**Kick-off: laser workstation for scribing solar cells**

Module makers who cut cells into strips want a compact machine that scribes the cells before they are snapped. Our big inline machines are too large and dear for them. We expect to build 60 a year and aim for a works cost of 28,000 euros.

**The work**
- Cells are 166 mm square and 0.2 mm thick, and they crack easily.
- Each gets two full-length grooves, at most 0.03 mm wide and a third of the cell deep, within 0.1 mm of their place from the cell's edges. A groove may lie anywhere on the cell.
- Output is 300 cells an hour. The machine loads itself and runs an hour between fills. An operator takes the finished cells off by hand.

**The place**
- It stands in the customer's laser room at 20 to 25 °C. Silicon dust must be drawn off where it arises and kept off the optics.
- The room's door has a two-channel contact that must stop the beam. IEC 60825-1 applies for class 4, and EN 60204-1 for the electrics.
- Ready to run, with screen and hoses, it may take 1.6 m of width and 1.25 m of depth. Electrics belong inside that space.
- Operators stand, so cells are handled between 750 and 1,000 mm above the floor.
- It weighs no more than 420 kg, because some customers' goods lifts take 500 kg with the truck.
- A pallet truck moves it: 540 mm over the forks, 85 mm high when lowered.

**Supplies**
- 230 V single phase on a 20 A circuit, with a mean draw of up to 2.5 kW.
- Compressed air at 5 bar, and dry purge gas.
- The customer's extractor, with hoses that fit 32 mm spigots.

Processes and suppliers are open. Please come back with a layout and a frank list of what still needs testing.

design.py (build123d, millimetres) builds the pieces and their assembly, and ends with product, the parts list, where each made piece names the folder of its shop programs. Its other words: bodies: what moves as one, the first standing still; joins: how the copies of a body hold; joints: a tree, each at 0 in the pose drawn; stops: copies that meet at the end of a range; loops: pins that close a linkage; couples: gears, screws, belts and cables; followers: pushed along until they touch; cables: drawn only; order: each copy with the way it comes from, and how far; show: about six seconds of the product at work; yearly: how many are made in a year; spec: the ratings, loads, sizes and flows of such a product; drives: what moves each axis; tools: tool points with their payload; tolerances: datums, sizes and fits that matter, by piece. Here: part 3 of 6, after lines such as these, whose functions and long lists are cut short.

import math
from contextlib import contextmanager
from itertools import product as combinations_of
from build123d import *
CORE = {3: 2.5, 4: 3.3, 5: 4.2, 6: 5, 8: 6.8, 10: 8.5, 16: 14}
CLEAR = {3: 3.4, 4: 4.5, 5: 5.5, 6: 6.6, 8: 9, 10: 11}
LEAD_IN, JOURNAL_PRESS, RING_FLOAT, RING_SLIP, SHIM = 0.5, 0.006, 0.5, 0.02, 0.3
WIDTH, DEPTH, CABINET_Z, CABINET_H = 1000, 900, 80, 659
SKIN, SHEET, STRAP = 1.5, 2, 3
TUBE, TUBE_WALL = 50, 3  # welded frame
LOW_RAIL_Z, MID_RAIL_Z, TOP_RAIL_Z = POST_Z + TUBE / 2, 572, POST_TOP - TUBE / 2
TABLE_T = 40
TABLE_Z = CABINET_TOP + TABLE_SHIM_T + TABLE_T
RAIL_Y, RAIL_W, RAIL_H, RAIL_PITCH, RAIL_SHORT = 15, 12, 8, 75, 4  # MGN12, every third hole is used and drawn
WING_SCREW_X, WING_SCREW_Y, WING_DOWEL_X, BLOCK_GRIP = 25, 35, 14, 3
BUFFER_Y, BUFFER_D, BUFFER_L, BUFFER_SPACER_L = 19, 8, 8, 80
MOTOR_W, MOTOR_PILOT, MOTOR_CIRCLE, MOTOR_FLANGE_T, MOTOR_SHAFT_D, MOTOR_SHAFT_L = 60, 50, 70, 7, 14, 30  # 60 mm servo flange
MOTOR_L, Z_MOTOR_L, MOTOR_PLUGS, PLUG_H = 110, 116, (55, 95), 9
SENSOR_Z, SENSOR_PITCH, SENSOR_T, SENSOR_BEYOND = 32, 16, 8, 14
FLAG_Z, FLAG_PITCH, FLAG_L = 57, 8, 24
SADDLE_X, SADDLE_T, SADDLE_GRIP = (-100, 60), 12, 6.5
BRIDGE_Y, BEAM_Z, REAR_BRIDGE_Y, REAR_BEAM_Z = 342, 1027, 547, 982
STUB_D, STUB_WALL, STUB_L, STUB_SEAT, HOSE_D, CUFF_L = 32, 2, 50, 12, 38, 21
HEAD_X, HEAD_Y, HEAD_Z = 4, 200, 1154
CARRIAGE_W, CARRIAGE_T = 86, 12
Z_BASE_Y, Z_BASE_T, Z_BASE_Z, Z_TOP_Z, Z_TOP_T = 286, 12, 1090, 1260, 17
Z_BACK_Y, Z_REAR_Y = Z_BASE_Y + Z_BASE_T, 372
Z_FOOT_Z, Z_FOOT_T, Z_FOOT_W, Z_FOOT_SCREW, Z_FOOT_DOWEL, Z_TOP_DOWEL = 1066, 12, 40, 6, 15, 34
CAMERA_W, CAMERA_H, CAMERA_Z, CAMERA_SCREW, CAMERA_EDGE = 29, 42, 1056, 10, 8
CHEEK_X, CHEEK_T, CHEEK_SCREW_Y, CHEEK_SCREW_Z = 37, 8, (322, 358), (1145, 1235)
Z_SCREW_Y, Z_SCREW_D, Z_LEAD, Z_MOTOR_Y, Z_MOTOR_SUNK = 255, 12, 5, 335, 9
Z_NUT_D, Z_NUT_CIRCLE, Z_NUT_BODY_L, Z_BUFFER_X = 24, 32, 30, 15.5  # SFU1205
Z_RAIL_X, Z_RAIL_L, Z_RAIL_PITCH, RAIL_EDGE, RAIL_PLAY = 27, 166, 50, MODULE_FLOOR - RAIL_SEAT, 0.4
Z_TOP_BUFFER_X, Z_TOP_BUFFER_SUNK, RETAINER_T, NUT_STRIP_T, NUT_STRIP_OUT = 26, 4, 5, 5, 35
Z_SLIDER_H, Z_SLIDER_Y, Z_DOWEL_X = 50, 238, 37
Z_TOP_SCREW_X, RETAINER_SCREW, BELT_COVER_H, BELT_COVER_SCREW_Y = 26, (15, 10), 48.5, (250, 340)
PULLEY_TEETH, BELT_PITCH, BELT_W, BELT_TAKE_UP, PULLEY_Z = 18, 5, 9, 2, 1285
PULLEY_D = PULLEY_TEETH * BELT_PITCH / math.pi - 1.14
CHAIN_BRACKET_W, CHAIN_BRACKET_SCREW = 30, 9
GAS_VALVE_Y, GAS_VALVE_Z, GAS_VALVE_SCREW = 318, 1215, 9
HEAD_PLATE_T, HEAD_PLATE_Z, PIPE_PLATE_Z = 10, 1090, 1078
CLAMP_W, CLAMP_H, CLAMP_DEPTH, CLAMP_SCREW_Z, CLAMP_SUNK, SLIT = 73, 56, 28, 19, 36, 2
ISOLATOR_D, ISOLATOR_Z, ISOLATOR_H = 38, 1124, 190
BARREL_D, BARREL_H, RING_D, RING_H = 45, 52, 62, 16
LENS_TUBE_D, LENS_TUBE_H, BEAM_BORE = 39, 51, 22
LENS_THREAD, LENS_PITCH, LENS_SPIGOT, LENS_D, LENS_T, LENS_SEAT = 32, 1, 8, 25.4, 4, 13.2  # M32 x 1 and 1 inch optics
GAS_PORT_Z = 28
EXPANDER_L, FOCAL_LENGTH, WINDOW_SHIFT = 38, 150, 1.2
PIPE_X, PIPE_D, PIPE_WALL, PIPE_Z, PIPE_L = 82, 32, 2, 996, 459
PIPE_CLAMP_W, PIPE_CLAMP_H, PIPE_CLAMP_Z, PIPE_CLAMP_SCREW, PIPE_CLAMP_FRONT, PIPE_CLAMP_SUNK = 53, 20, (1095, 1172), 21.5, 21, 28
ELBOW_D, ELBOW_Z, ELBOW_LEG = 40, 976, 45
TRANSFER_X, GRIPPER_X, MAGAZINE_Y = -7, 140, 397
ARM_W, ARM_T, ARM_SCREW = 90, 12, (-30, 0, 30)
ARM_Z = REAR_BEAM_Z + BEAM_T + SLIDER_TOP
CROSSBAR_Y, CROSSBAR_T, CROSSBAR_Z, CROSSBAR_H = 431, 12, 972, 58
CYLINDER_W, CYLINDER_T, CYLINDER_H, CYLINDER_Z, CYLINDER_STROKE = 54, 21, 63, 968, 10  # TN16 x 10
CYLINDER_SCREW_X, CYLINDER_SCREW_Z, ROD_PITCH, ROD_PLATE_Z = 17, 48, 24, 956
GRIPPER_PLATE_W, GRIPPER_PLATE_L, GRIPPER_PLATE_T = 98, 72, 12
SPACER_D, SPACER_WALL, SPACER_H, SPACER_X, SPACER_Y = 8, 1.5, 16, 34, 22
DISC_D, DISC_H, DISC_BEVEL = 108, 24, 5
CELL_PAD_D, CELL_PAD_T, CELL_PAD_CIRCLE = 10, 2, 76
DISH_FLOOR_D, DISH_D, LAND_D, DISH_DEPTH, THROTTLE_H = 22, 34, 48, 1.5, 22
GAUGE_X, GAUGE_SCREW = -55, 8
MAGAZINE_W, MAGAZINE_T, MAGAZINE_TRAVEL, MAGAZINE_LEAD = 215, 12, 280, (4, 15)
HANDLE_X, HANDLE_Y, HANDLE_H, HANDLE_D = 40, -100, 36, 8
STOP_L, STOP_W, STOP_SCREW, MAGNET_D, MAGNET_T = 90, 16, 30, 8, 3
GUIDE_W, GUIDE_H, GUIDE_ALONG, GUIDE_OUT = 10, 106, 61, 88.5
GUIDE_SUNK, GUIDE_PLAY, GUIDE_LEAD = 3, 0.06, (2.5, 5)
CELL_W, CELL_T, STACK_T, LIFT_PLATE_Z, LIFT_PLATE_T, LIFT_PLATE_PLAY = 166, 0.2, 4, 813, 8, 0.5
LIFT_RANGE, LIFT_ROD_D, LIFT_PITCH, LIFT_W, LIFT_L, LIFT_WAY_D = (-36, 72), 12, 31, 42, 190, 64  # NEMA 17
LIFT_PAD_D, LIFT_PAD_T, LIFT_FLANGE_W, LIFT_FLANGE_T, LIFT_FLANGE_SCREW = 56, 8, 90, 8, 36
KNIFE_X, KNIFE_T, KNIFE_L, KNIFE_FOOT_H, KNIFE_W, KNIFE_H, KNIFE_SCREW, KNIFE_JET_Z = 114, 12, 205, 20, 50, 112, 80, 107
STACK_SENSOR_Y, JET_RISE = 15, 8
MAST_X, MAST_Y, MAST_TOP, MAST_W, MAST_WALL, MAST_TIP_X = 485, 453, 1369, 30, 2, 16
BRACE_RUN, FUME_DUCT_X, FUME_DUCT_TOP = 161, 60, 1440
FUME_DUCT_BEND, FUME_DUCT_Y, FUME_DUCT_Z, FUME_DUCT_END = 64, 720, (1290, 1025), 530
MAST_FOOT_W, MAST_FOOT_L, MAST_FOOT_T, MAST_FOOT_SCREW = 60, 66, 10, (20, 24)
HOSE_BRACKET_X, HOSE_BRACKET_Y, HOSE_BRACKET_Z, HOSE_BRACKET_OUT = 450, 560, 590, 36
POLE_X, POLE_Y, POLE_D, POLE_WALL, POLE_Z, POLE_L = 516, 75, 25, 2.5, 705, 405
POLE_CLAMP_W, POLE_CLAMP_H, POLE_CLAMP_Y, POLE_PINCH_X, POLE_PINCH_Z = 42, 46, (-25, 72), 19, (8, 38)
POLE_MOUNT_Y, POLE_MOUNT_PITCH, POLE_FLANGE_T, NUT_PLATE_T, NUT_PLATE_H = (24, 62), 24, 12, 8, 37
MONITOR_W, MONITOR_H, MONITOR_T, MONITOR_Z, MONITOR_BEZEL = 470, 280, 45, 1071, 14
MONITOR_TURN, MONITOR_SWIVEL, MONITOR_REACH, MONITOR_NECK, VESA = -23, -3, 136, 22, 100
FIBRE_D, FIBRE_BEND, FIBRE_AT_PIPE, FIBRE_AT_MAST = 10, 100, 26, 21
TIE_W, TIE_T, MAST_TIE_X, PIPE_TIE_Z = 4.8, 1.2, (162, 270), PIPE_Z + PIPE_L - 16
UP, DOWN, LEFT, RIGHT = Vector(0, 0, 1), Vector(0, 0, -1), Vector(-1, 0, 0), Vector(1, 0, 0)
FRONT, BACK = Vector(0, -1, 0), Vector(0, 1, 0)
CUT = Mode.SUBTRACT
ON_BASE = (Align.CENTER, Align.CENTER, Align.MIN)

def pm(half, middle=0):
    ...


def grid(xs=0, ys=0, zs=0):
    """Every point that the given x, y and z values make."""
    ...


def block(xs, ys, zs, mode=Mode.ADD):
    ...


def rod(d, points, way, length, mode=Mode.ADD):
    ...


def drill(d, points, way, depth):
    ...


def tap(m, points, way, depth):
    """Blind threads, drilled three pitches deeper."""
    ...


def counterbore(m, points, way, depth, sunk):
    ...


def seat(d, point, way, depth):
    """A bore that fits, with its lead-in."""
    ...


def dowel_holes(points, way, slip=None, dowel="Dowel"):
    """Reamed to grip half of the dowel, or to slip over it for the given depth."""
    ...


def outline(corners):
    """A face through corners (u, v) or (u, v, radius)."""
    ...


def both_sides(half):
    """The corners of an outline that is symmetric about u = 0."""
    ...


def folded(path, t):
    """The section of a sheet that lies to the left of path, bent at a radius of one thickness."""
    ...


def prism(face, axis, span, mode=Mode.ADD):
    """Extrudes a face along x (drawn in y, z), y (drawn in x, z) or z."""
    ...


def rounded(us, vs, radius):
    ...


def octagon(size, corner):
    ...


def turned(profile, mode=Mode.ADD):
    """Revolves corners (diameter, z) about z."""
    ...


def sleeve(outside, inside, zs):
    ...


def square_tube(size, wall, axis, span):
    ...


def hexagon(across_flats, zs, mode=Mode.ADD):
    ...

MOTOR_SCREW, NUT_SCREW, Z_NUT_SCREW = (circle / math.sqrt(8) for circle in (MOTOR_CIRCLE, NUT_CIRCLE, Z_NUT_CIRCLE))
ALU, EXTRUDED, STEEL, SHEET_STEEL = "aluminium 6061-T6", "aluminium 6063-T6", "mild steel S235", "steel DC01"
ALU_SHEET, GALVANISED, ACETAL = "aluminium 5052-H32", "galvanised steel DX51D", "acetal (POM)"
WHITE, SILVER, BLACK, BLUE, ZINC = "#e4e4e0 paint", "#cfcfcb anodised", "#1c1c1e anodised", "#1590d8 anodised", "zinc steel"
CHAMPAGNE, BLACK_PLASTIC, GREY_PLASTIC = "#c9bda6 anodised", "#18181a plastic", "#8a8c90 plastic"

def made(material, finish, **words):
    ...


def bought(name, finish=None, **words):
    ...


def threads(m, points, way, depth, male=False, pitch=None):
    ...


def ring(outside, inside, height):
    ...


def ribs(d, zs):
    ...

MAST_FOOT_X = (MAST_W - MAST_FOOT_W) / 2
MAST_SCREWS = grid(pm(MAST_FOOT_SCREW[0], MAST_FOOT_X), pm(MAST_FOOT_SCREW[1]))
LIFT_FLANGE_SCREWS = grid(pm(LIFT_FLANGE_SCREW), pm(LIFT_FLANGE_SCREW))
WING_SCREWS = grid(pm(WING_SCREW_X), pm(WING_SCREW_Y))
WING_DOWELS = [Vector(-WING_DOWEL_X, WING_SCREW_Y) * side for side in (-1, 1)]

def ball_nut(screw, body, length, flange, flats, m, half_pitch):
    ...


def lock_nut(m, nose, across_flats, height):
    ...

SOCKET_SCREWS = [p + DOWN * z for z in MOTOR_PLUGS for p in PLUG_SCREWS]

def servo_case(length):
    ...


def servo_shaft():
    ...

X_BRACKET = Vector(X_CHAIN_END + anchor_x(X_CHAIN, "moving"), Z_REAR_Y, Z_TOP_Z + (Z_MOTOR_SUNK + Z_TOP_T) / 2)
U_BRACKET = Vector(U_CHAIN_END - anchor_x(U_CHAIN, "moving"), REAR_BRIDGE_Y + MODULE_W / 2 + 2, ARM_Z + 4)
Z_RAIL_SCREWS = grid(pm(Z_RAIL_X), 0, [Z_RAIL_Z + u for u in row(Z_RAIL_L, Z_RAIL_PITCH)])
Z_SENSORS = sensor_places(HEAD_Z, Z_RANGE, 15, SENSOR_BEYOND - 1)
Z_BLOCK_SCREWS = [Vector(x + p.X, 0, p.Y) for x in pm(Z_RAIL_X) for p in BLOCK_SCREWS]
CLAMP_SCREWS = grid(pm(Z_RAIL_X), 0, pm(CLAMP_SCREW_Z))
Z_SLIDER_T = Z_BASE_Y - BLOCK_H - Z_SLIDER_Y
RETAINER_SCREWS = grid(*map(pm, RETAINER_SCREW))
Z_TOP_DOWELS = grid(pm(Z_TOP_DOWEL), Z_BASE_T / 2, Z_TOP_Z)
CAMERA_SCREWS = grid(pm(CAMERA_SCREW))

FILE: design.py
@made(ALU, SILVER)
def make_z_base():
    w, top, low = CARRIAGE_W / 2, Z_TOP_Z - Z_BASE_Z, Z_FOOT_Z - Z_BASE_Z
    camera, edge = CAMERA_Z - Z_BASE_Z, Z_RAIL_X - RAIL_W / 2
    with BuildPart() as part:
        prism(outline(both_sides([(Z_FOOT_W / 2, camera - CAMERA_EDGE), (Z_FOOT_W / 2, 0, 7), (w, 0), (w, top)])), "y", (0, Z_BASE_T))
        block((-edge, edge - RAIL_PLAY), (-RAIL_EDGE, 0), (2, top))  # the left rail lies against this land
        drill(3, [p + DOWN * Z_BASE_Z for p in Z_RAIL_SCREWS], BACK, Z_BASE_T)
        counterbore(4, grid(pm(CHEEK_X), 0, [z - Z_BASE_Z for z in CHEEK_SCREW_Z]), BACK, Z_BASE_T, 4.5)
        counterbore(4, grid(pm(Z_FOOT_SCREW), Z_BASE_T, low + Z_FOOT_T / 2), FRONT, Z_BASE_T, 4.5)
        dowel_holes(grid(pm(Z_FOOT_DOWEL), Z_BASE_T, low + Z_FOOT_T / 2), FRONT, Z_BASE_T)
        counterbore(3, [p + Vector(0, Z_BASE_T, camera) for p in CAMERA_SCREWS], FRONT, Z_BASE_T, Z_BASE_T / 2)
        tap(4, grid(pm(Z_TOP_SCREW_X - 8), Z_BASE_T / 2, top), DOWN, 10)
        dowel_holes([p + DOWN * Z_BASE_Z for p in Z_TOP_DOWELS], DOWN)
        tap(3, [p for z in Z_SENSORS for p in grid(-w, Z_BASE_T / 2, pm(SENSOR_PITCH / 2, z - Z_BASE_Z))], RIGHT, 6)
    return part.part


@made(ALU, SILVER)
def make_z_foot():
    back = Z_BASE_Y - Z_SCREW_Y
    with BuildPart() as part:
        prism(outline(both_sides([(Z_FOOT_W / 2, -14, 4), (Z_FOOT_W / 2, back)])), "z", (0, Z_FOOT_T))
        seat(19 + RING_SLIP, (0, 0, Z_FOOT_T), DOWN, 7 + RING_FLOAT)  # the outer ring of bearing 626 floats here
        drill(14, grid(), UP, Z_FOOT_T)
        drill(4, grid(pm(Z_BUFFER_X)), UP, Z_FOOT_T)
        dowel_holes(grid(pm(Z_FOOT_DOWEL), back, Z_FOOT_T / 2), FRONT)
        tap(4, grid(pm(Z_FOOT_SCREW), back, Z_FOOT_T / 2), FRONT, 10)
    return part.part


Z_TOP_SCREWS = grid(pm(Z_TOP_SCREW_X - 8), Z_BASE_Y + Z_BASE_T / 2 - Z_SCREW_Y) + grid(pm(CHEEK_X), [y - Z_SCREW_Y for y in CHEEK_SCREW_Y])
BELT_CENTRES = Z_MOTOR_Y - Z_SCREW_Y
BELT_COVER_SCREWS = [y - Z_SCREW_Y for y in BELT_COVER_SCREW_Y]


@made(ALU, SILVER)
def make_z_top():
    w, rear, room = CARRIAGE_W / 2, Z_REAR_Y - Z_SCREW_Y, MOTOR_W / 2 + 1.5
    with BuildPart() as part:
        block(pm(w), (Z_SLIDER_Y + 2 - Z_SCREW_Y, rear), (0, Z_TOP_T))
        prism(outline(both_sides([(room, BELT_CENTRES - NUT_STRIP_OUT - 1.5, 6.5), (room, rear)])), "z", (0, Z_MOTOR_SUNK), CUT)
        seat(22, (0, 0, Z_TOP_T), DOWN, 14 + SHIM)  # two bearings 708
        drill(18, grid(), UP, Z_TOP_T)
        with BuildSketch():  # the motor slides in these slots to tension the belt
            with Locations((0, BELT_CENTRES)):
                SlotCenterToCenter(BELT_TAKE_UP, MOTOR_PILOT + 0.2, rotation=90)
                with GridLocations(2 * MOTOR_SCREW, 2 * MOTOR_SCREW, 2, 2):
                    SlotCenterToCenter(BELT_TAKE_UP, CLEAR[5], rotation=90)
        extrude(amount=Z_TOP_T, mode=CUT)
        counterbore(4, [p + UP * Z_TOP_T for p in Z_TOP_SCREWS], DOWN, Z_TOP_T, 5.5)
        dowel_holes([p + Vector(0, Z_BASE_Y - Z_SCREW_Y, -Z_TOP_Z) for p in Z_TOP_DOWELS], UP, Z_TOP_T)
        drill(BUFFER_D + 3, grid(Z_TOP_BUFFER_X), UP, Z_TOP_BUFFER_SUNK)
        drill(4, grid(Z_TOP_BUFFER_X), UP, Z_TOP_T)
        tap(4, [p + UP * Z_TOP_T for p in RETAINER_SCREWS], DOWN, 9)
        tap(4, grid(pm(CHAIN_BRACKET_SCREW, X_BRACKET.X - HEAD_X), rear, X_BRACKET.Z - Z_TOP_Z), FRONT, 7)
        for side in (-1, 1):
            tap(3, grid(side * w, BELT_COVER_SCREWS, Z_TOP_T / 2), LEFT * side, 6)
    return part.part


@made(STEEL, ZINC)
def make_bearing_retainer():  # bears the screw's peak thrust of 2000 N
    with BuildPart() as part:
        with BuildSketch():
            RectangleRounded(*(2 * (half + 5) for half in RETAINER_SCREW), 3)
            Circle(9, mode=CUT)
        extrude(amount=RETAINER_T)
        drill(CLEAR[4], RETAINER_SCREWS, UP, RETAINER_T)
    return part.part


@made(ALU_SHEET, SILVER)
def make_belt_cover():
    w, front, rear, corner = CARRIAGE_W / 2 + SKIN, Z_SLIDER_Y - 2 - Z_SCREW_Y, Z_REAR_Y - Z_SCREW_Y - 1, 2 * SKIN + 0.5
    with BuildPart() as part:
        prism(folded([(w, 2), (w, BELT_COVER_H), (-w, BELT_COVER_H), (-w, 2)], SKIN), "y", (front + corner, rear - corner))
        prism(folded([(rear, Z_TOP_T + 1), (rear, BELT_COVER_H), (front, BELT_COVER_H), (front, Z_TOP_T - 4)], SKIN), "x", pm(w - corner))
        drill(CLEAR[3] + 0.4, grid(-w, BELT_COVER_SCREWS, Z_TOP_T / 2), RIGHT, 2 * w)
    return part.part


@made(ALU, SILVER)
def make_z_slider():
    w, h, y = CARRIAGE_W / 2, Z_SLIDER_H / 2, Z_SCREW_Y - Z_SLIDER_Y
    with BuildPart() as part:
        block(pm(w), (0, Z_SLIDER_T), pm(h))
        counterbore(3, Z_BLOCK_SCREWS, BACK, Z_SLIDER_T, Z_SLIDER_T - BLOCK_GRIP)
        tap(5, CLAMP_SCREWS + grid(pm(Z_RAIL_X)), BACK, 13)
        dowel_holes(grid(pm(Z_DOWEL_X)), BACK)
        seat(Z_NUT_D, (0, y, -h), UP, Z_NUT_BODY_L + 2)
        drill(Z_SCREW_D + 2, grid(0, y, -h), UP, Z_SLIDER_H)
        tap(4, grid(pm(Z_NUT_SCREW), pm(Z_NUT_SCREW, y), -h), UP, 7.5)
        tap(3, grid(-w, Z_BASE_Y + Z_BASE_T / 2 - FLAG_Z + SENSOR_Z - Z_SLIDER_Y, pm(FLAG_PITCH / 2)), RIGHT, 6)
    return part.part


Z_BALL_SCREW = "ball screw SFU1205, 12 x 5, with nut and machined ends"
Z_SCREW_Z = Z_FOOT_Z + Z_FOOT_T - 1
Z_SCREW_L = Z_TOP_Z + Z_TOP_T - 14 - SHIM - Z_SCREW_Z


@bought(Z_BALL_SCREW, "steel", grams=180, threads=threads(8, grid(0, 0, Z_SCREW_L + 22), DOWN, 8, male=True, pitch=1))
def make_z_ball_screw():
    idle = 6 + JOURNAL_PRESS
    with BuildPart() as part:
        turned([(0, -6), (5, -6), (idle, -5.5), (idle, 0), (9.5, 0), (Z_SCREW_D, 2), (Z_SCREW_D, Z_SCREW_L), (8, Z_SCREW_L), (8, Z_SCREW_L + 22),
                (6.35, Z_SCREW_L + 22), (6.35, Z_SCREW_L + 39), (0, Z_SCREW_L + 39)])
    return part.part


@bought(Z_BALL_SCREW, "steel", grams=130)
def make_z_ball_nut():
    return ball_nut(Z_SCREW_D, Z_NUT_D, Z_NUT_BODY_L, 40, 30, 4, Z_NUT_SCREW)


@bought("BEARING 626")
def make_z_idle_inner_ring():
    return ring(10.2, 6, 6)


@bought("BEARING 626")
def make_z_idle_outer_ring():
    return ring(19, 10.4, 6)


Z_THRUST_PAIR = "matched pair of angular contact ball bearings 708 DF, 8 x 22 x 14"


@bought(Z_THRUST_PAIR, "steel", grams=8)
def make_z_thrust_inner_ring():
    return ring(12.5, 8, 14)


@bought(Z_THRUST_PAIR, "steel", grams=17)
def make_z_thrust_outer_ring():
    return ring(22, 12.6, 14)


@bought("shim DIN 988, 16 x 22, chosen to clamp the outer rings", "steel", grams=0.4)
def make_z_thrust_shim():
    return ring(21.9, 16, SHIM)


@made(STEEL, ZINC)
def make_motor_nut_strip():  # two threads under the motor's flange, each of which keeps the other from turning
    w = MOTOR_W / 2
    with BuildPart() as part:
        prism(outline(both_sides([(12.5, w + 0.5), (25, 18), (w, 18, 1), (w, NUT_STRIP_OUT, 6)])), "z", (0, NUT_STRIP_T))
        drill(5, grid(pm(MOTOR_SCREW), MOTOR_SCREW), UP, NUT_STRIP_T)
    return part.part


@bought("bearing lock nut M8 x 1", "blackened steel", grams=6, threads=threads(8, grid(), UP, 8, pitch=1))
def make_z_lock_nut():
    return lock_nut(8, 12, 13, 8)


def pulley(bore):
    # The teeth are drawn as their outside diameter
    with BuildPart() as part:
        turned([(bore, 0), (26, 0), (26, 6), (32, 6), (32, 7), (PULLEY_D, 7), (PULLEY_D, 17), (32, 17), (32, 18), (bore, 18)])
        block((0, 14), pm(0.5), (0, 5.5), CUT)
    return part.part


@bought("timing pulley 5M, 18 teeth, clamp hub, bore 6.35", "aluminium", grams=28)
def make_screw_pulley():
    return pulley(6.35)


@bought("timing pulley 5M, 18 teeth, clamp hub, bore 14", "aluminium", grams=22)
def make_motor_pulley():
    return pulley(MOTOR_SHAFT_D)


@bought("toothed belt 250-5M, 9 wide", "black rubber", material="rubber", grams=9)
def make_z_belt():
    with BuildPart() as part:
        with BuildSketch():
            SlotCenterToCenter(BELT_CENTRES, PULLEY_D + 3.4, rotation=90)
            SlotCenterToCenter(BELT_CENTRES, PULLEY_D, rotation=90, mode=CUT)
        extrude(amount=BELT_W)
    return part.part


Z_SERVO = "AC servo motor 200 W, 0.64 N m, 3000 rpm, 60 flange, with 17-bit encoder and 24 V brake 1.3 N m"


@bought(Z_SERVO, "#26262a paint", grams=1270, threads=threads(3, SOCKET_SCREWS, LEFT, 5))
def make_z_motor():
    return servo_case(Z_MOTOR_L)


@bought(Z_SERVO, "steel", grams=60)
def make_z_motor_shaft():
    return servo_shaft()


@bought("solenoid valve 2/2 for purge gas, 24 V 2 W", "#c8c4bc plastic", grams=70)
def make_gas_valve():
    with BuildPart() as part:
        block((-16, 0), pm(11), pm(15))
        block((-15, -1), pm(9), (15, 36))
        rod(9, grid(-15, 0, 26), LEFT, 16)
        rod(9, grid(-8, 0, -15), DOWN, 12)
        counterbore(3, grid(-16, 0, pm(GAS_VALVE_SCREW)), RIGHT, 16, 13)
    return part.part


@bought("machine vision camera 29 x 29 with lens and ring light, power over its data lead, 4 W", BLACK, grams=150, threads=threads(3, CAMERA_SCREWS, FRONT, 5))
def make_camera():
    low = CAMERA_EDGE - CAMERA_H
    with BuildPart() as part:
        block(pm(CAMERA_W / 2), (-CAMERA_W, 0), (low, CAMERA_EDGE))
        rod(CAMERA_W - 1, grid(0, -CAMERA_W / 2, low), DOWN, 30)
        drill(20, grid(0, -CAMERA_W / 2, low - 30), UP, 3)
        drill(3, CAMERA_SCREWS, FRONT, 5)
    return part.part


# ---------------------------------------------------------------- head

PIPE_CLAMP_SCREWS = grid(PIPE_X - PIPE_CLAMP_SCREW, 0, [z - HEAD_Z for clamp in PIPE_CLAMP_Z for z in pm(PIPE_CLAMP_H / 4, clamp)])


@made(ALU, SILVER)
def make_head_plate():
    w, right, top = CARRIAGE_W / 2, PIPE_X + 32, CLAMP_H / 2
    low, lower = HEAD_PLATE_Z - HEAD_Z, PIPE_PLATE_Z - HEAD_Z
    with BuildPart() as part:
        prism(outline([(-w, low, 2), (w, low, 6.5), (w, lower, 2), (right, lower, 2), (right, top, 2), (-w, top, 2)]), "y", (0, HEAD_PLATE_T))
        counterbore(5, grid(pm(Z_RAIL_X)), BACK, HEAD_PLATE_T, 5.5)
        drill(CLEAR[5], CLAMP_SCREWS, BACK, HEAD_PLATE_T)
        drill(4, PIPE_CLAMP_SCREWS, BACK, HEAD_PLATE_T)
        dowel_holes(grid(pm(Z_DOWEL_X), HEAD_PLATE_T), FRONT, HEAD_PLATE_T)
    return part.part


@made(ALU, BLACK)
def make_head_clamp():
    with BuildPart() as part:
        Box(CLAMP_W, 2 * CLAMP_DEPTH, CLAMP_H)
        seat(ISOLATOR_D, (0, 0, CLAMP_H / 2), DOWN, CLAMP_H)
        block((0, CLAMP_W / 2), pm(SLIT / 2), pm(CLAMP_H / 2), CUT)
        counterbore(5, [p + FRONT * CLAMP_DEPTH for p in CLAMP_SCREWS], BACK, 2 * CLAMP_DEPTH, CLAMP_SUNK)
        counterbore(5, grid(Z_RAIL_X, -CLAMP_DEPTH), BACK, CLAMP_DEPTH, 7)
        tap(5, grid(Z_RAIL_X), BACK, 11)
    return part.part


@made(ALU, SILVER)
def make_pipe_clamp():
    w, h = PIPE_CLAMP_W / 2, PIPE_CLAMP_H / 2
    with BuildPart() as part:
        block(pm(w), (-PIPE_CLAMP_FRONT, CLAMP_DEPTH), pm(h))
        seat(PIPE_D + 0.2, (0, 0, h), DOWN, PIPE_CLAMP_H)  # takes the largest pipe of ISO 1452
        block((0, w), pm(SLIT / 2), pm(h), CUT)
        counterbore(4, grid(-PIPE_CLAMP_SCREW, -PIPE_CLAMP_FRONT, pm(h / 2)), BACK, PIPE_CLAMP_FRONT + CLAMP_DEPTH, PIPE_CLAMP_SUNK)
        counterbore(4, grid(PIPE_CLAMP_SCREW, -PIPE_CLAMP_FRONT), BACK, PIPE_CLAMP_FRONT, 9)
        tap(4, grid(PIPE_CLAMP_SCREW), BACK, 10)
    return part.part


def lens_thread(z, male):
    return threads(LENS_THREAD, grid(0, 0, z - (2 if male else 0)), DOWN, LENS_SPIGOT - 2, male=male, pitch=LENS_PITCH)


@bought("output isolator of the laser's fibre with its collimator, M32 x 1 nose", BLACK, grams=620, threads=lens_thread(0, True))
def make_fibre_isolator():  # it gives a parallel beam 7 across
    with BuildPart() as part:
        turned([(BEAM_BORE, -LENS_SPIGOT), (LENS_THREAD, -LENS_SPIGOT), (LENS_THREAD, -2), (LENS_THREAD - 1.6, -2), (LENS_THREAD - 1.6, 0),
                (ISOLATOR_D, 0), (ISOLATOR_D, 91), (18, 91), (18, ISOLATOR_H - 8), (12, ISOLATOR_H - 6), (12, ISOLATOR_H), (0, ISOLATOR_H), (0, 10), (BEAM_BORE, 10)])
        prism(octagon(36, 4), "z", (91, 148))
        rod(7, grid(-6, -18, 124), FRONT, 2)
    return part.part


def lens_cell(height):
    """The bore of each part of the optics: thread, its relief, the seat of a lens, the beam's way."""
    t, deep = LENS_THREAD, LENS_SPIGOT + 1
    turned([(0, 0), (t, 0), (t, 2.5 - deep), (t + 0.4, 2.5 - deep), (t + 0.4, -deep), (LENS_D + 0.8, -deep), (LENS_D + 0.2, -deep - 0.3),
            (LENS_D + 0.2, -LENS_SEAT), (BEAM_BORE, -LENS_SEAT), (BEAM_BORE, -height), (0, -height)], CUT)


def lens_spigot(z):
    t, end = LENS_THREAD, z - LENS_SPIGOT
    return [(t - 1.6, z), (t - 1.6, z - 2), (t, z - 2), (t, end + 0.7), (t - 1.4, end), (0, end)]


@made(ALU, BLACK, threads=lens_thread(0, False) + lens_thread(-BARREL_H, True))
def make_lens_barrel():
    top = RING_H - BARREL_H
    with BuildPart() as part:
        turned([(0, 0), (BARREL_D - 1, 0), (BARREL_D, -0.5), (BARREL_D, top), (RING_D - 3, top), (RING_D, top - 1.5), (RING_D, 1.5 - BARREL_H),
                (RING_D - 3, -BARREL_H), *lens_spigot(-BARREL_H)])
        lens_cell(BARREL_H + LENS_SPIGOT)
    return part.part


def lens_tube():
    return [(0, 0), (LENS_TUBE_D - 1.6, 0), (LENS_TUBE_D, -0.8), (LENS_TUBE_D, 0.8 - LENS_TUBE_H), (LENS_TUBE_D - 1.6, -LENS_TUBE_H)]


@made(ALU, BLACK, threads=lens_thread(0, False) + lens_thread(-LENS_TUBE_H, True))
def make_focus_tube():
    with BuildPart() as part:
        turned(lens_tube() + lens_spigot(-LENS_TUBE_H))
        lens_cell(LENS_TUBE_H + LENS_SPIGOT)
    return part.part


@made(ALU, BLACK, threads=lens_thread(0, False))
def make_gas_nozzle():
    with BuildPart() as part:
        turned(lens_tube() + [(0, -LENS_TUBE_H)])
        lens_cell(LENS_TUBE_H)
        drill(5, grid(-LENS_TUBE_D / 2, 0, -GAS_PORT_Z), RIGHT, LENS_TUBE_D / 2)
    return part.part


def optic():  # the lenses are drawn flat
    with BuildPart() as part:
        Cylinder(LENS_D / 2, LENS_T, align=ON_BASE)
    return part.part


@bought("beam expander 2x for 1064 nm, in a drop-in cell with a 25.4 flange", BLACK, grams=30)
def make_beam_expander():  # 7 in, 14 out and parallel, which the focusing lens draws to a spot of 0.02; its two lenses aren't drawn
    with BuildPart() as part:
        sleeve(LENS_D, 18, (0, LENS_T))
        sleeve(BEAM_BORE - 0.4, 18, (-EXPANDER_L, 0))
    return part.part


@bought(f"focusing lens 25.4, f {FOCAL_LENGTH}, fused silica", "clear", material="glass")
def make_focusing_lens():
    return optic()


@bought("protective window 25.4 x 4, fused silica", "clear", material="glass")
def make_protective_window():
    return optic()


@bought("ORING 22x1.5")
def make_lens_ring():
    with BuildPart() as part:
        Torus((22 + 1.5) / 2, 1.5 / 2)
    return part.part


@made("PVC", "#d9d6c2 plastic")
def make_fume_pipe():
    return ring(PIPE_D, PIPE_D - 2 * PIPE_WALL, PIPE_L)


@bought("PVC socket elbow 32, 45 degrees", "#63666e plastic", material="PVC")
def make_fume_elbow():
    with BuildPart() as part:
        sleeve(ELBOW_D, PIPE_D - 2 * PIPE_WALL, (-ELBOW_D / 2, ELBOW_LEG))
        drill(PIPE_D + 0.1, grid(0, 0, PIPE_Z - ELBOW_Z), UP, ELBOW_LEG)
        mitre = Plane.XY.rotated((0, 22.5, 0))
        split(bisect_by=mitre)
        mirror(about=mitre)
    return part.part


@bought("hose cuff with worm-drive clip, for a 32 pipe", GREY_PLASTIC, grams=28)
def make_hose_clip():
    with BuildPart() as part:
        sleeve(HOSE_D, PIPE_D, (-CUFF_L, 0))
        sleeve(HOSE_D + 3, PIPE_D, (-12, -3))
        rod(9, grid(HOSE_D / 2 + 4, -10, -7.5), BACK, 20)
    return part.part


@bought("cable tie 4.8 x 200", "#e8e8e0 plastic", material="PA6", flexible=True)
def make_pipe_tie():
    with BuildPart() as part:
        for wider, mode in ((TIE_T, Mode.ADD), (0, CUT)):
            with BuildSketch():
                Circle(HOSE_D / 2 + wider)
                with Locations((-FIBRE_AT_PIPE, 0)):
                    Circle(FIBRE_D / 2 + 1 + wider)
                make_hull()
            extrude(amount=TIE_W / 2, both=True, mode=mode)
    return part.part


# ---------------------------------------------------------------- transfer

ARM_FRONT = CROSSBAR_Y + CROSSBAR_T - REAR_BRIDGE_Y
CYLINDER_SCREWS = grid(pm(CYLINDER_SCREW_X), 0, CYLINDER_SCREW_Z)
CYLINDER_Y = CROSSBAR_Y - CYLINDER_T / 2

SPACERS = grid(pm(SPACER_X), pm(SPACER_Y))
CYLINDER_PORTS = grid(pm(ROD_PITCH / 2), 0, CYLINDER_H)
ROD_PLATE_SCREW_X = pm(CYLINDER_W / 2 - 6)
GAUGE_Z = CROSSBAR_Z + 14


@made(ALU, SILVER)
def make_transfer_arm():
    with BuildPart() as part:
        block(pm(ARM_W / 2), (ARM_FRONT, U_BRACKET.Y - REAR_BRIDGE_Y), (0, ARM_T))
        counterbore(5, [p + UP * ARM_T for p in WING_SCREWS], DOWN, ARM_T, ARM_T - SADDLE_GRIP)
        dowel_holes(WING_DOWELS, UP, ARM_T)
        tap(5, grid(ARM_SCREW, ARM_FRONT, ARM_T / 2), BACK, 11)
        tap(4, grid(pm(CHAIN_BRACKET_SCREW, U_BRACKET.X - TRANSFER_X), U_BRACKET.Y - REAR_BRIDGE_Y, U_BRACKET.Z - ARM_Z), FRONT, 8)
    return part.part


@made(ALU, SILVER)
def make_crossbar():
    w, top = GRIPPER_X + CYLINDER_W / 2, ARM_Z + ARM_T - CROSSBAR_Z
    with BuildPart() as part:
        prism(outline(both_sides([(w, 0, 2), (w, CROSSBAR_H, 2), (ARM_W / 2, CROSSBAR_H, 12), (ARM_W / 2, top, 2)])), "y", (0, CROSSBAR_T))
        counterbore(5, grid(ARM_SCREW, 0, top - ARM_T / 2), BACK, CROSSBAR_T, 5.5)
        drill(4, [p + Vector(x, 0, CYLINDER_Z - CROSSBAR_Z) for x in pm(GRIPPER_X) for p in CYLINDER_SCREWS], BACK, CROSSBAR_T)
        drill(4, grid(pm(GAUGE_SCREW, GAUGE_X), 0, GAUGE_Z - CROSSBAR_Z), BACK, CROSSBAR_T)
    return part.part


CYLINDER = "twin-rod pneumatic cylinder TN16 x 10, two bores of 16, 5 bar, with reed switches"


@bought(CYLINDER, SILVER, grams=170, threads=threads(5, CYLINDER_PORTS, DOWN, 5))
def make_cylinder_body():
    with BuildPart() as part:
        block(pm(CYLINDER_W / 2), pm(CYLINDER_T / 2), (0, CYLINDER_H))
        for x in pm(7):
            block(pm(1.5, x), (-CYLINDER_T / 2, 2 - CYLINDER_T / 2), (0, CYLINDER_H), CUT)
        drill(8.1, grid(pm(ROD_PITCH / 2)), UP, 20)
        drill(16, grid(pm(ROD_PITCH / 2), 0, 20), UP, 6 + CYLINDER_STROKE)
        drill(5, CYLINDER_PORTS, DOWN, 5)
        counterbore(4, [p + FRONT * CYLINDER_T / 2 for p in CYLINDER_SCREWS], BACK, CYLINDER_T, 9)
    return part.part


@bought(CYLINDER, "blackened steel", grams=60, threads=threads(4, grid(ROD_PLATE_SCREW_X, 0, ROD_PLATE_Z - CYLINDER_Z), UP, 9))
def make_cylinder_rods():
    low = ROD_PLATE_Z - CYLINDER_Z
    with BuildPart() as part:
        block(pm(CYLINDER_W / 2 - 0.5), pm(CYLINDER_T / 2 - 0.5), (low, low + 9))
        rod(8, grid(pm(ROD_PITCH / 2), 0, low), UP, 20 + CYLINDER_STROKE - low)
        rod(15.9, grid(pm(ROD_PITCH / 2), 0, 20 + CYLINDER_STROKE), UP, 6)
        drill(4, grid(ROD_PLATE_SCREW_X, 0, low), UP, 9)
    return part.part


@bought("push-in speed controller M5 for tube 4, meter-out", "#2f7fc8 plastic", grams=7, threads=threads(5, grid(), DOWN, 4, male=True))
def make_speed_controller():
    with BuildPart() as part:
        turned([(2, -4), (5, -4), (5, 0), (9, 0), (9, THROTTLE_H), (4, THROTTLE_H), (4, THROTTLE_H - 8), (2, THROTTLE_H - 8)])
        rod(6, grid(0, 2, 9), BACK, 14)
    return part.part


@made(ALU, BLUE)
def make_gripper_plate():
    with BuildPart() as part:
        with BuildSketch():
            RectangleRounded(GRIPPER_PLATE_W, GRIPPER_PLATE_L, 12)
        extrude(amount=GRIPPER_PLATE_T)
        counterbore(4, [p + UP * GRIPPER_PLATE_T for p in SPACERS], DOWN, GRIPPER_PLATE_T, 7)
        counterbore(4, grid(ROD_PLATE_SCREW_X, CYLINDER_Y - MAGAZINE_Y), UP, GRIPPER_PLATE_T, 4.5)
    return part.part


@made(ALU, SILVER)
def make_gripper_spacer():
    return ring(SPACER_D, SPACER_D - 2 * SPACER_WALL, SPACER_H)


@made(ALU, BLUE)
def make_gripper_disc():
    with BuildPart() as part:
        # The jets cling to the shallow dish and leave over the narrow land; beyond it the face stands back, so that the slow air can't push the cell off
        turned([(0, DISH_DEPTH), (DISH_FLOOR_D, DISH_DEPTH), (DISH_D, 0), (LAND_D, 0), (LAND_D, DISH_DEPTH), (DISC_D - 2 * DISC_BEVEL, DISH_DEPTH),
                (DISC_D, DISH_DEPTH + DISC_BEVEL), (DISC_D, DISC_H - DISC_BEVEL), (DISC_D - 2 * DISC_BEVEL, DISC_H), (0, DISC_H)])
        with Locations((0, 0, DISC_H / 2)), PolarLocations(DISC_D / 2 + 6, 6):
            Cylinder(10, DISC_H, mode=CUT)
        drill(10, grid(), UP, 13)
        drill(CORE[10], grid(), UP, 17)
        drill(5, grid(), UP, DISC_H)
        tap(4, [p + UP * DISC_H for p in SPACERS], DOWN, 10.5)
    return part.part


@bought("self-adhesive silicone pad 10 x 2", "black rubber", material="silicone")
def make_cell_pad():  # keeps the floating cell from sliding off
    with BuildPart() as part:
        rod(CELL_PAD_D, grid(), DOWN, CELL_PAD_T)
    return part.part


@bought("Bernoulli nozzle insert M10", "stainless steel", grams=8, threads=threads(10, grid(), UP, 8, male=True))
def make_gripper_nozzle():
    with BuildPart() as part:
        turned([(0, -1.4), (20, -1.4), (20, 0), (10, 0), (10, 8), (4, 8), (4, -0.6), (0, -0.6)])
        with Locations((0, 0, -0.15)), PolarLocations(6, 8):  # eight slots that blow along the dish's floor
            Box(9, 1, 0.3, mode=CUT)
    return part.part


@bought("twin miniature air regulator with gauge 26", "#d8d8d4 plastic", grams=80)
def make_gripper_regulator():
    with BuildPart() as part:
        block(pm(14), (-16, 0), (-40, 8))
        rod(26, grid(0, -16, -28), FRONT, 10)
        drill(21, grid(0, -26, -28), BACK, 1.5)
        counterbore(4, grid(pm(GAUGE_SCREW), -16), BACK, 16, 8)
    return part.part


# ---------------------------------------------------------------- magazine

# Each post's own y points away from the cells
GUIDES = [Rot(0, 0, turn) * Pos(x, GUIDE_OUT) for turn in range(0, 360, 90) for x in pm(GUIDE_ALONG)]
GUIDE_SCREWS, HANDLE_SCREWS = [place.position for place in GUIDES], grid(pm(HANDLE_X), HANDLE_Y)
LIFT_SCREWS = grid(pm(LIFT_PITCH / 2), pm(LIFT_PITCH / 2))


@made(ALU, CHAMPAGNE)
def make_magazine_base():
    w, (narrower, over) = MAGAZINE_W / 2, MAGAZINE_LEAD
    with BuildPart() as part:
        prism(outline(both_sides([(w, -w, 3), (w, w - over), (w - narrower, w, 3)])), "z", (0, MAGAZINE_T))
        with BuildSketch(Plane.XY.offset(MAGAZINE_T)):  # these slots place the posts and keep them from turning
            with Locations(*GUIDES):
                SlotCenterToCenter(GUIDE_W + 1, GUIDE_W + GUIDE_PLAY)
        extrude(amount=-GUIDE_SUNK, mode=CUT)
        counterbore(4, GUIDE_SCREWS + HANDLE_SCREWS, UP, MAGAZINE_T, 4.5)
        drill(LIFT_WAY_D, grid(), UP, MAGAZINE_T)
        drill(MAGNET_D + 0.1, grid(0, w, MAGAZINE_T / 2), FRONT, MAGNET_T + 0.2)
    return part.part


@made(ALU, CHAMPAGNE)
def make_magazine_post():
    w, (wider, over) = GUIDE_W / 2, GUIDE_LEAD
    with BuildPart() as part:
        prism(outline([(-w, -GUIDE_SUNK), (w, -GUIDE_SUNK), (w, GUIDE_H), (wider - w, GUIDE_H), (-w, GUIDE_H - over)]), "x", pm(w))
        tap(4, grid(0, 0, -GUIDE_SUNK), UP, 10)
    return part.part


@bought(f"bow handle {HANDLE_D} x {2 * HANDLE_X}, M4", "#6f7886 anodised", grams=20, threads=threads(4, grid(pm(HANDLE_X)), UP, 10))
def make_magazine_handle():
    top = HANDLE_H - HANDLE_D / 2
    with BuildPart() as part:
        with BuildLine(Plane.XZ):
            FilletPolyline((-HANDLE_X, 0), (-HANDLE_X, top), (HANDLE_X, top), (HANDLE_X, 0), radius=HANDLE_D)
        with BuildSketch(), Locations((-HANDLE_X, 0)):
            Circle(HANDLE_D / 2)
        sweep()
        drill(4, grid(pm(HANDLE_X)), UP, 10)
    return part.part


@made(ALU, SILVER)
def make_magazine_stop():
    with BuildPart() as part:
        block(pm(STOP_L / 2), pm(STOP_W / 2), (0, MAGAZINE_T))
        counterbore(5, grid(pm(STOP_SCREW), 0, MAGAZINE_T), DOWN, MAGAZINE_T, 5.5)
        drill(MAGNET_D + 0.1, grid(0, -STOP_W / 2, MAGAZINE_T / 2), BACK, MAGNET_T + 0.2)
    return part.part


@bought(f"neodymium disc magnet {MAGNET_D} x {MAGNET_T}", "chrome", grams=1.1)
def make_magazine_magnet():  # a pair draws the magazine to its stop with about 10 N
    with BuildPart() as part:
        rod(MAGNET_D, grid(0, 0, 0.2), UP, MAGNET_T)
    return part.part


LIFT = "electric rod actuator NEMA 17, closed-loop stepper with encoder, self-locking lead screw, 110 stroke, 150 N"
LIFT_Z = TABLE_Z - TABLE_T - LIFT_FLANGE_T
LIFT_ROD_L = LIFT_PLATE_Z - LIFT_PAD_T - LIFT_Z + LIFT_RANGE[1] + 20


@bought(LIFT, "#26262a paint", grams=650, threads=threads(3, LIFT_SCREWS, DOWN, 6))
def make_lift_actuator():
    with BuildPart() as part:
        prism(octagon(LIFT_W, 4), "z", (-LIFT_L, 0))
        hexagon(LIFT_ROD_D - 0.9, (-132, 0), CUT)
        drill(3, LIFT_SCREWS, DOWN, 6)
    return part.part


@bought(LIFT, "steel", grams=100, threads=threads(5, grid(), DOWN, 12))
def make_lift_rod():
    with BuildPart() as part:
        hexagon(LIFT_ROD_D - 1, (-LIFT_ROD_L, 0))
        drill(5, grid(), DOWN, 12)
    return part.part


@made(ALU, SILVER)
def make_lift_flange():
    with BuildPart() as part:
        with BuildSketch():
            RectangleRounded(LIFT_FLANGE_W, LIFT_FLANGE_W, 5)
        extrude(amount=LIFT_FLANGE_T)
        drill(CLEAR[5], LIFT_FLANGE_SCREWS, UP, LIFT_FLANGE_T)
        counterbore(3, [p + UP * LIFT_FLANGE_T for p in LIFT_SCREWS], DOWN, LIFT_FLANGE_T, LIFT_FLANGE_T / 2)
        drill(LIFT_ROD_D + 2, grid(), UP, LIFT_FLANGE_T)
    return part.part


@made(ALU, SILVER)
def make_lift_pad():  # sinks into the table to let the magazine out
    with BuildPart() as part:
        Cylinder(LIFT_PAD_D / 2, LIFT_PAD_T, align=ON_BASE)
        counterbore(5, grid(0, 0, LIFT_PAD_T), DOWN, LIFT_PAD_T, 5.2)
    return part.part


@made(ALU, "#6f7886 anodised")
def make_lift_plate():  # lies in the magazine; its arms run between the posts
    a, b = GUIDE_ALONG - GUIDE_W / 2 - LIFT_PLATE_PLAY, GUIDE_OUT + GUIDE_W / 2
    with BuildPart() as part:
        prism(outline(both_sides([(a, -b, 2), (a, -a, 8), (b, -a, 2), (b, a, 2), (a, a, 8), (a, b, 2)])), "z", (0, LIFT_PLATE_T))
    return part.part


@bought("stack of solar cells 166 x 166", "#66748c plastic", grams=250, prop=True)
def make_cell_stack():
    with BuildPart() as part:
        prism(octagon(CELL_W, 8), "z", (0, STACK_T))
    return part.part


@made(ALU, SILVER)
def make_air_jet_post():  # its foot guides the magazine
    with BuildPart() as part:
        prism(outline(both_sides([(KNIFE_L / 2, 0), (KNIFE_L / 2, KNIFE_FOOT_H, 2), (KNIFE_W / 2, KNIFE_FOOT_H, 20), (KNIFE_W / 2, KNIFE_H, 2)])),
              "x", pm(KNIFE_T / 2))
        drill(CLEAR[5], grid(0, pm(KNIFE_SCREW)), UP, KNIFE_FOOT_H)
        ports = grid(KNIFE_T / 2, (0, *pm(STACK_SENSOR_Y)), KNIFE_JET_Z)
        tap(5, ports, LEFT, 6.5)
        drill(2, ports[1:], LEFT, KNIFE_T)
        drill(2, grid(0, 0, KNIFE_JET_Z), LEFT.rotate(Axis.Y, JET_RISE), KNIFE_T)  # aimed at the edges of the top cells at the pick
    return part.part


@bought("through-beam sensor 24 V, M5 angle head, emitter or receiver", BLACK_PLASTIC, grams=4, threads=threads(5, grid(), DOWN, 5, male=True))
def make_stack_sensor():  # the lift finds the top cell with this beam, and rises 5 more to the gripper
    with BuildPart() as part:
        rod(5, grid(), DOWN, 5)
        prism(rounded((-4, 9), pm(4), 2), "z", (0, 8))
    return part.part


# ---------------------------------------------------------------- mast, fume duct and monitor

MAST_ARM_Z = MAST_TOP - MAST_W / 2
MAST_BACK = MAST_Y + MAST_W / 2
FUME_DUCT = [Vector(FUME_DUCT_X, MAST_BACK + HOSE_BRACKET_OUT, z) for z in (FUME_DUCT_TOP, FUME_DUCT_Z[0])] + [
    *grid(FUME_DUCT_X, FUME_DUCT_Y, FUME_DUCT_Z), Vector(FUME_DUCT_END, FUME_DUCT_Y, FUME_DUCT_Z[1])]


@made(STEEL, WHITE)
def make_mast_post():
    with BuildPart() as part:
        square_tube(MAST_W, MAST_WALL, "z", (TABLE_Z + MAST_FOOT_T - MAST_ARM_Z, MAST_W))
        split(bisect_by=Plane((0, 0, 0), z_dir=(1, 0, -1)))
        drill(3.5, grid(0, MAST_W / 2, -2 * MAST_W), FRONT, MAST_WALL)  # vent
    return part.part


@made(STEEL, WHITE)
def make_mast_arm():
    with BuildPart() as part:
        square_tube(MAST_W, MAST_WALL, "x", (MAST_TIP_X - MAST_X, MAST_W))
        split(bisect_by=Plane((0, 0, 0), z_dir=(-1, 0, 1)))
    return part.part


BRACE_L = BRACE_RUN * math.sqrt(2)


@made(STEEL, WHITE)
def make_mast_brace():
    with BuildPart() as part:
        square_tube(MAST_W, MAST_WALL, "x", pm(BRACE_L / 2 + MAST_W))
        for side in (-1, 1):
            split(bisect_by=Plane((side * BRACE_L / 2, 0, 0), z_dir=(-side, 0, -1)))
        drill(3.5, grid(0, MAST_W / 2), FRONT, MAST_WALL)  # vent
    return part.part


@made(SHEET_STEEL, WHITE)
def make_mast_cap():
    with BuildPart() as part:
        prism(rounded(pm(MAST_W / 2), pm(MAST_W / 2), 2 * MAST_WALL), "x", (-SHEET, 0))
    return part.part


@made(STEEL, WHITE)
def make_mast_foot():
    with BuildPart() as part:
        prism(rounded(pm(MAST_FOOT_W / 2, MAST_FOOT_X), pm(MAST_FOOT_L / 2), 4), "z", (0, MAST_FOOT_T))
        drill(CLEAR[6], MAST_SCREWS, UP, MAST_FOOT_T)
    return part.part


@made(STEEL, WHITE)
def make_fume_duct():  # one smooth bore, open at both ends for a brush; it runs over the transfer's chain and behind the rear bridge
    with BuildPart() as part:
        with BuildLine():
            FilletPolyline(*FUME_DUCT, radius=FUME_DUCT_BEND)
        with BuildSketch(Plane(FUME_DUCT[0])):
            Circle(STUB_D / 2)
            Circle(STUB_D / 2 - STUB_WALL, mode=CUT)
        sweep()
    return part.part


@made(STEEL, WHITE)
def make_duct_stay():
    length = FUME_DUCT_Y - HOSE_BRACKET_OUT - MAST_BACK
    with BuildPart() as part:
        square_tube(MAST_W, MAST_WALL, "y", (0, length))
        drill(3.5, grid(0, length / 2, -MAST_W / 2), UP, MAST_WALL)  # vent
    return part.part


@bought("cable tie 4.8 x 250", "#e8e8e0 plastic", material="PA6", flexible=True)
def make_mast_tie():
    w, back = MAST_W / 2, FIBRE_AT_MAST + FIBRE_D / 2 + 1
    with BuildPart() as part:
        for wider, mode in ((TIE_T, Mode.ADD), (0, CUT)):
            prism(rounded((-w - wider, back + wider), pm(w + wider), 2 * MAST_WALL + wider), "x", pm(TIE_W / 2), mode)
    return part.part


POLE_CLAMP_X = (WIDTH / 2 - POLE_X, WIDTH / 2 - POLE_X + POLE_CLAMP_W)
POLE_CLAMP_SCREWS = grid(POLE_CLAMP_X[1], POLE_MOUNT_Y, pm(POLE_MOUNT_PITCH / 2, TOP_RAIL_Z - POLE_Z))


@made(ALU, "#e4e4e0 anodised")
def make_pole_clamp():
    with BuildPart() as part:
        block(POLE_CLAMP_X, POLE_CLAMP_Y, (0, POLE_CLAMP_H))
        # The flange spans the frame's tube, and the pole stands on its upper edge
        block((POLE_CLAMP_X[0], POLE_CLAMP_X[0] + POLE_FLANGE_T), (0, POLE_CLAMP_Y[1]), (TOP_RAIL_Z - TUBE / 2 - POLE_Z, 0))
        seat(POLE_D + 0.3, (0, 0, POLE_CLAMP_H), DOWN, POLE_CLAMP_H)  # room for the pole's coat
        block((0, POLE_CLAMP_X[1]), pm(SLIT / 2), (0, POLE_CLAMP_H), CUT)
        counterbore(5, grid(POLE_PINCH_X, POLE_CLAMP_Y[0], POLE_PINCH_Z), BACK, -POLE_CLAMP_Y[0], 5)
        tap(5, grid(POLE_PINCH_X, 0, POLE_PINCH_Z), BACK, 12)
        counterbore(6, POLE_CLAMP_SCREWS, LEFT, POLE_CLAMP_W, POLE_CLAMP_W - POLE_FLANGE_T)
    return part.part


@made(STEEL, "#2a2a2e paint")
def make_monitor_pole():
    return ring(POLE_D, POLE_D - 2 * POLE_WALL, POLE_L)


@bought("ribbed end plug for tube 25 x 2.5", "black rubber", material="rubber")
def make_pole_plug():
    bore = POLE_D - 2 * POLE_WALL
    with BuildPart() as part:
        turned([(0, -10), *ribs(bore, (-8, -5)), (bore, -3), (bore, 0), (POLE_D - 0.5, 0), (POLE_D - 3, 2), (0, 2)])
    return part.part


VESA_PLACE = Pos(MONITOR_REACH, -MONITOR_NECK, 0) * Rot(0, MONITOR_SWIVEL, 0)
VESA_SCREWS = grid(pm(VESA / 2), 0, pm(VESA / 2))


@bought("monitor arm with clip collar for a 25 pole, VESA 100", "#2a2a2e paint", grams=550)
def make_monitor_arm():
    with BuildPart() as part:
        rod(38, grid(0, 0, -25), UP, 50)
        block((0, MONITOR_REACH + 15), pm(8), pm(15))
        block((-32, 0), pm(8), pm(20))
        rod(40, grid(MONITOR_REACH), FRONT, MONITOR_NECK)
        with Locations(VESA_PLACE * Pos(0, SHEET / 2, 0)):
            Box(VESA + 16, SHEET, VESA + 16)
        drill(CLEAR[4], [(VESA_PLACE * Pos(p)).position for p in VESA_SCREWS], BACK, SHEET)
        drill(POLE_D, grid(0, 0, -25), UP, 50)
        block((-32, 0), pm(1), pm(25), CUT)
    return part.part


@bought("monitor 19.5 inch, VESA 100, 24 V 20 W", "#101012 plastic", grams=2400, threads=threads(4, VESA_SCREWS, FRONT, 8))
def make_monitor():
    w, h = MONITOR_W / 2, MONITOR_H / 2
    with BuildPart() as part:
        prism(rounded(pm(w), pm(h), 4), "y", (-MONITOR_T, 18 - MONITOR_T))
        with BuildSketch(Plane.XZ.offset(MONITOR_T - 18)):
            RectangleRounded(MONITOR_W - 30, MONITOR_H - 30, 20)
        with BuildSketch(Plane.XZ):
            RectangleRounded(MONITOR_W - 170, MONITOR_H - 100, 20)
        loft()
        block(pm(w - MONITOR_BEZEL), (-MONITOR_T, 3 - MONITOR_T), (MONITOR_BEZEL + 3 - h, h - MONITOR_BEZEL), CUT)
        rod(5, grid([w - 40 - 15 * i for i in range(5)], -MONITOR_T, 8 - h), FRONT, 0.8)
        drill(4, VESA_SCREWS, FRONT, 8)
    return part.part


# ---------------------------------------------------------------- assembly, in the order of the work

PLACES, BODIES, ORDER = {}, {"frame": []}, [[]]
JOINS, JOINTS, COUPLES, FOLLOWERS, LOOPS, DRIVES, STOPS, TOOLS = [], [], [], [], [], [], [], []
EARTHS, STUBS = {}, []
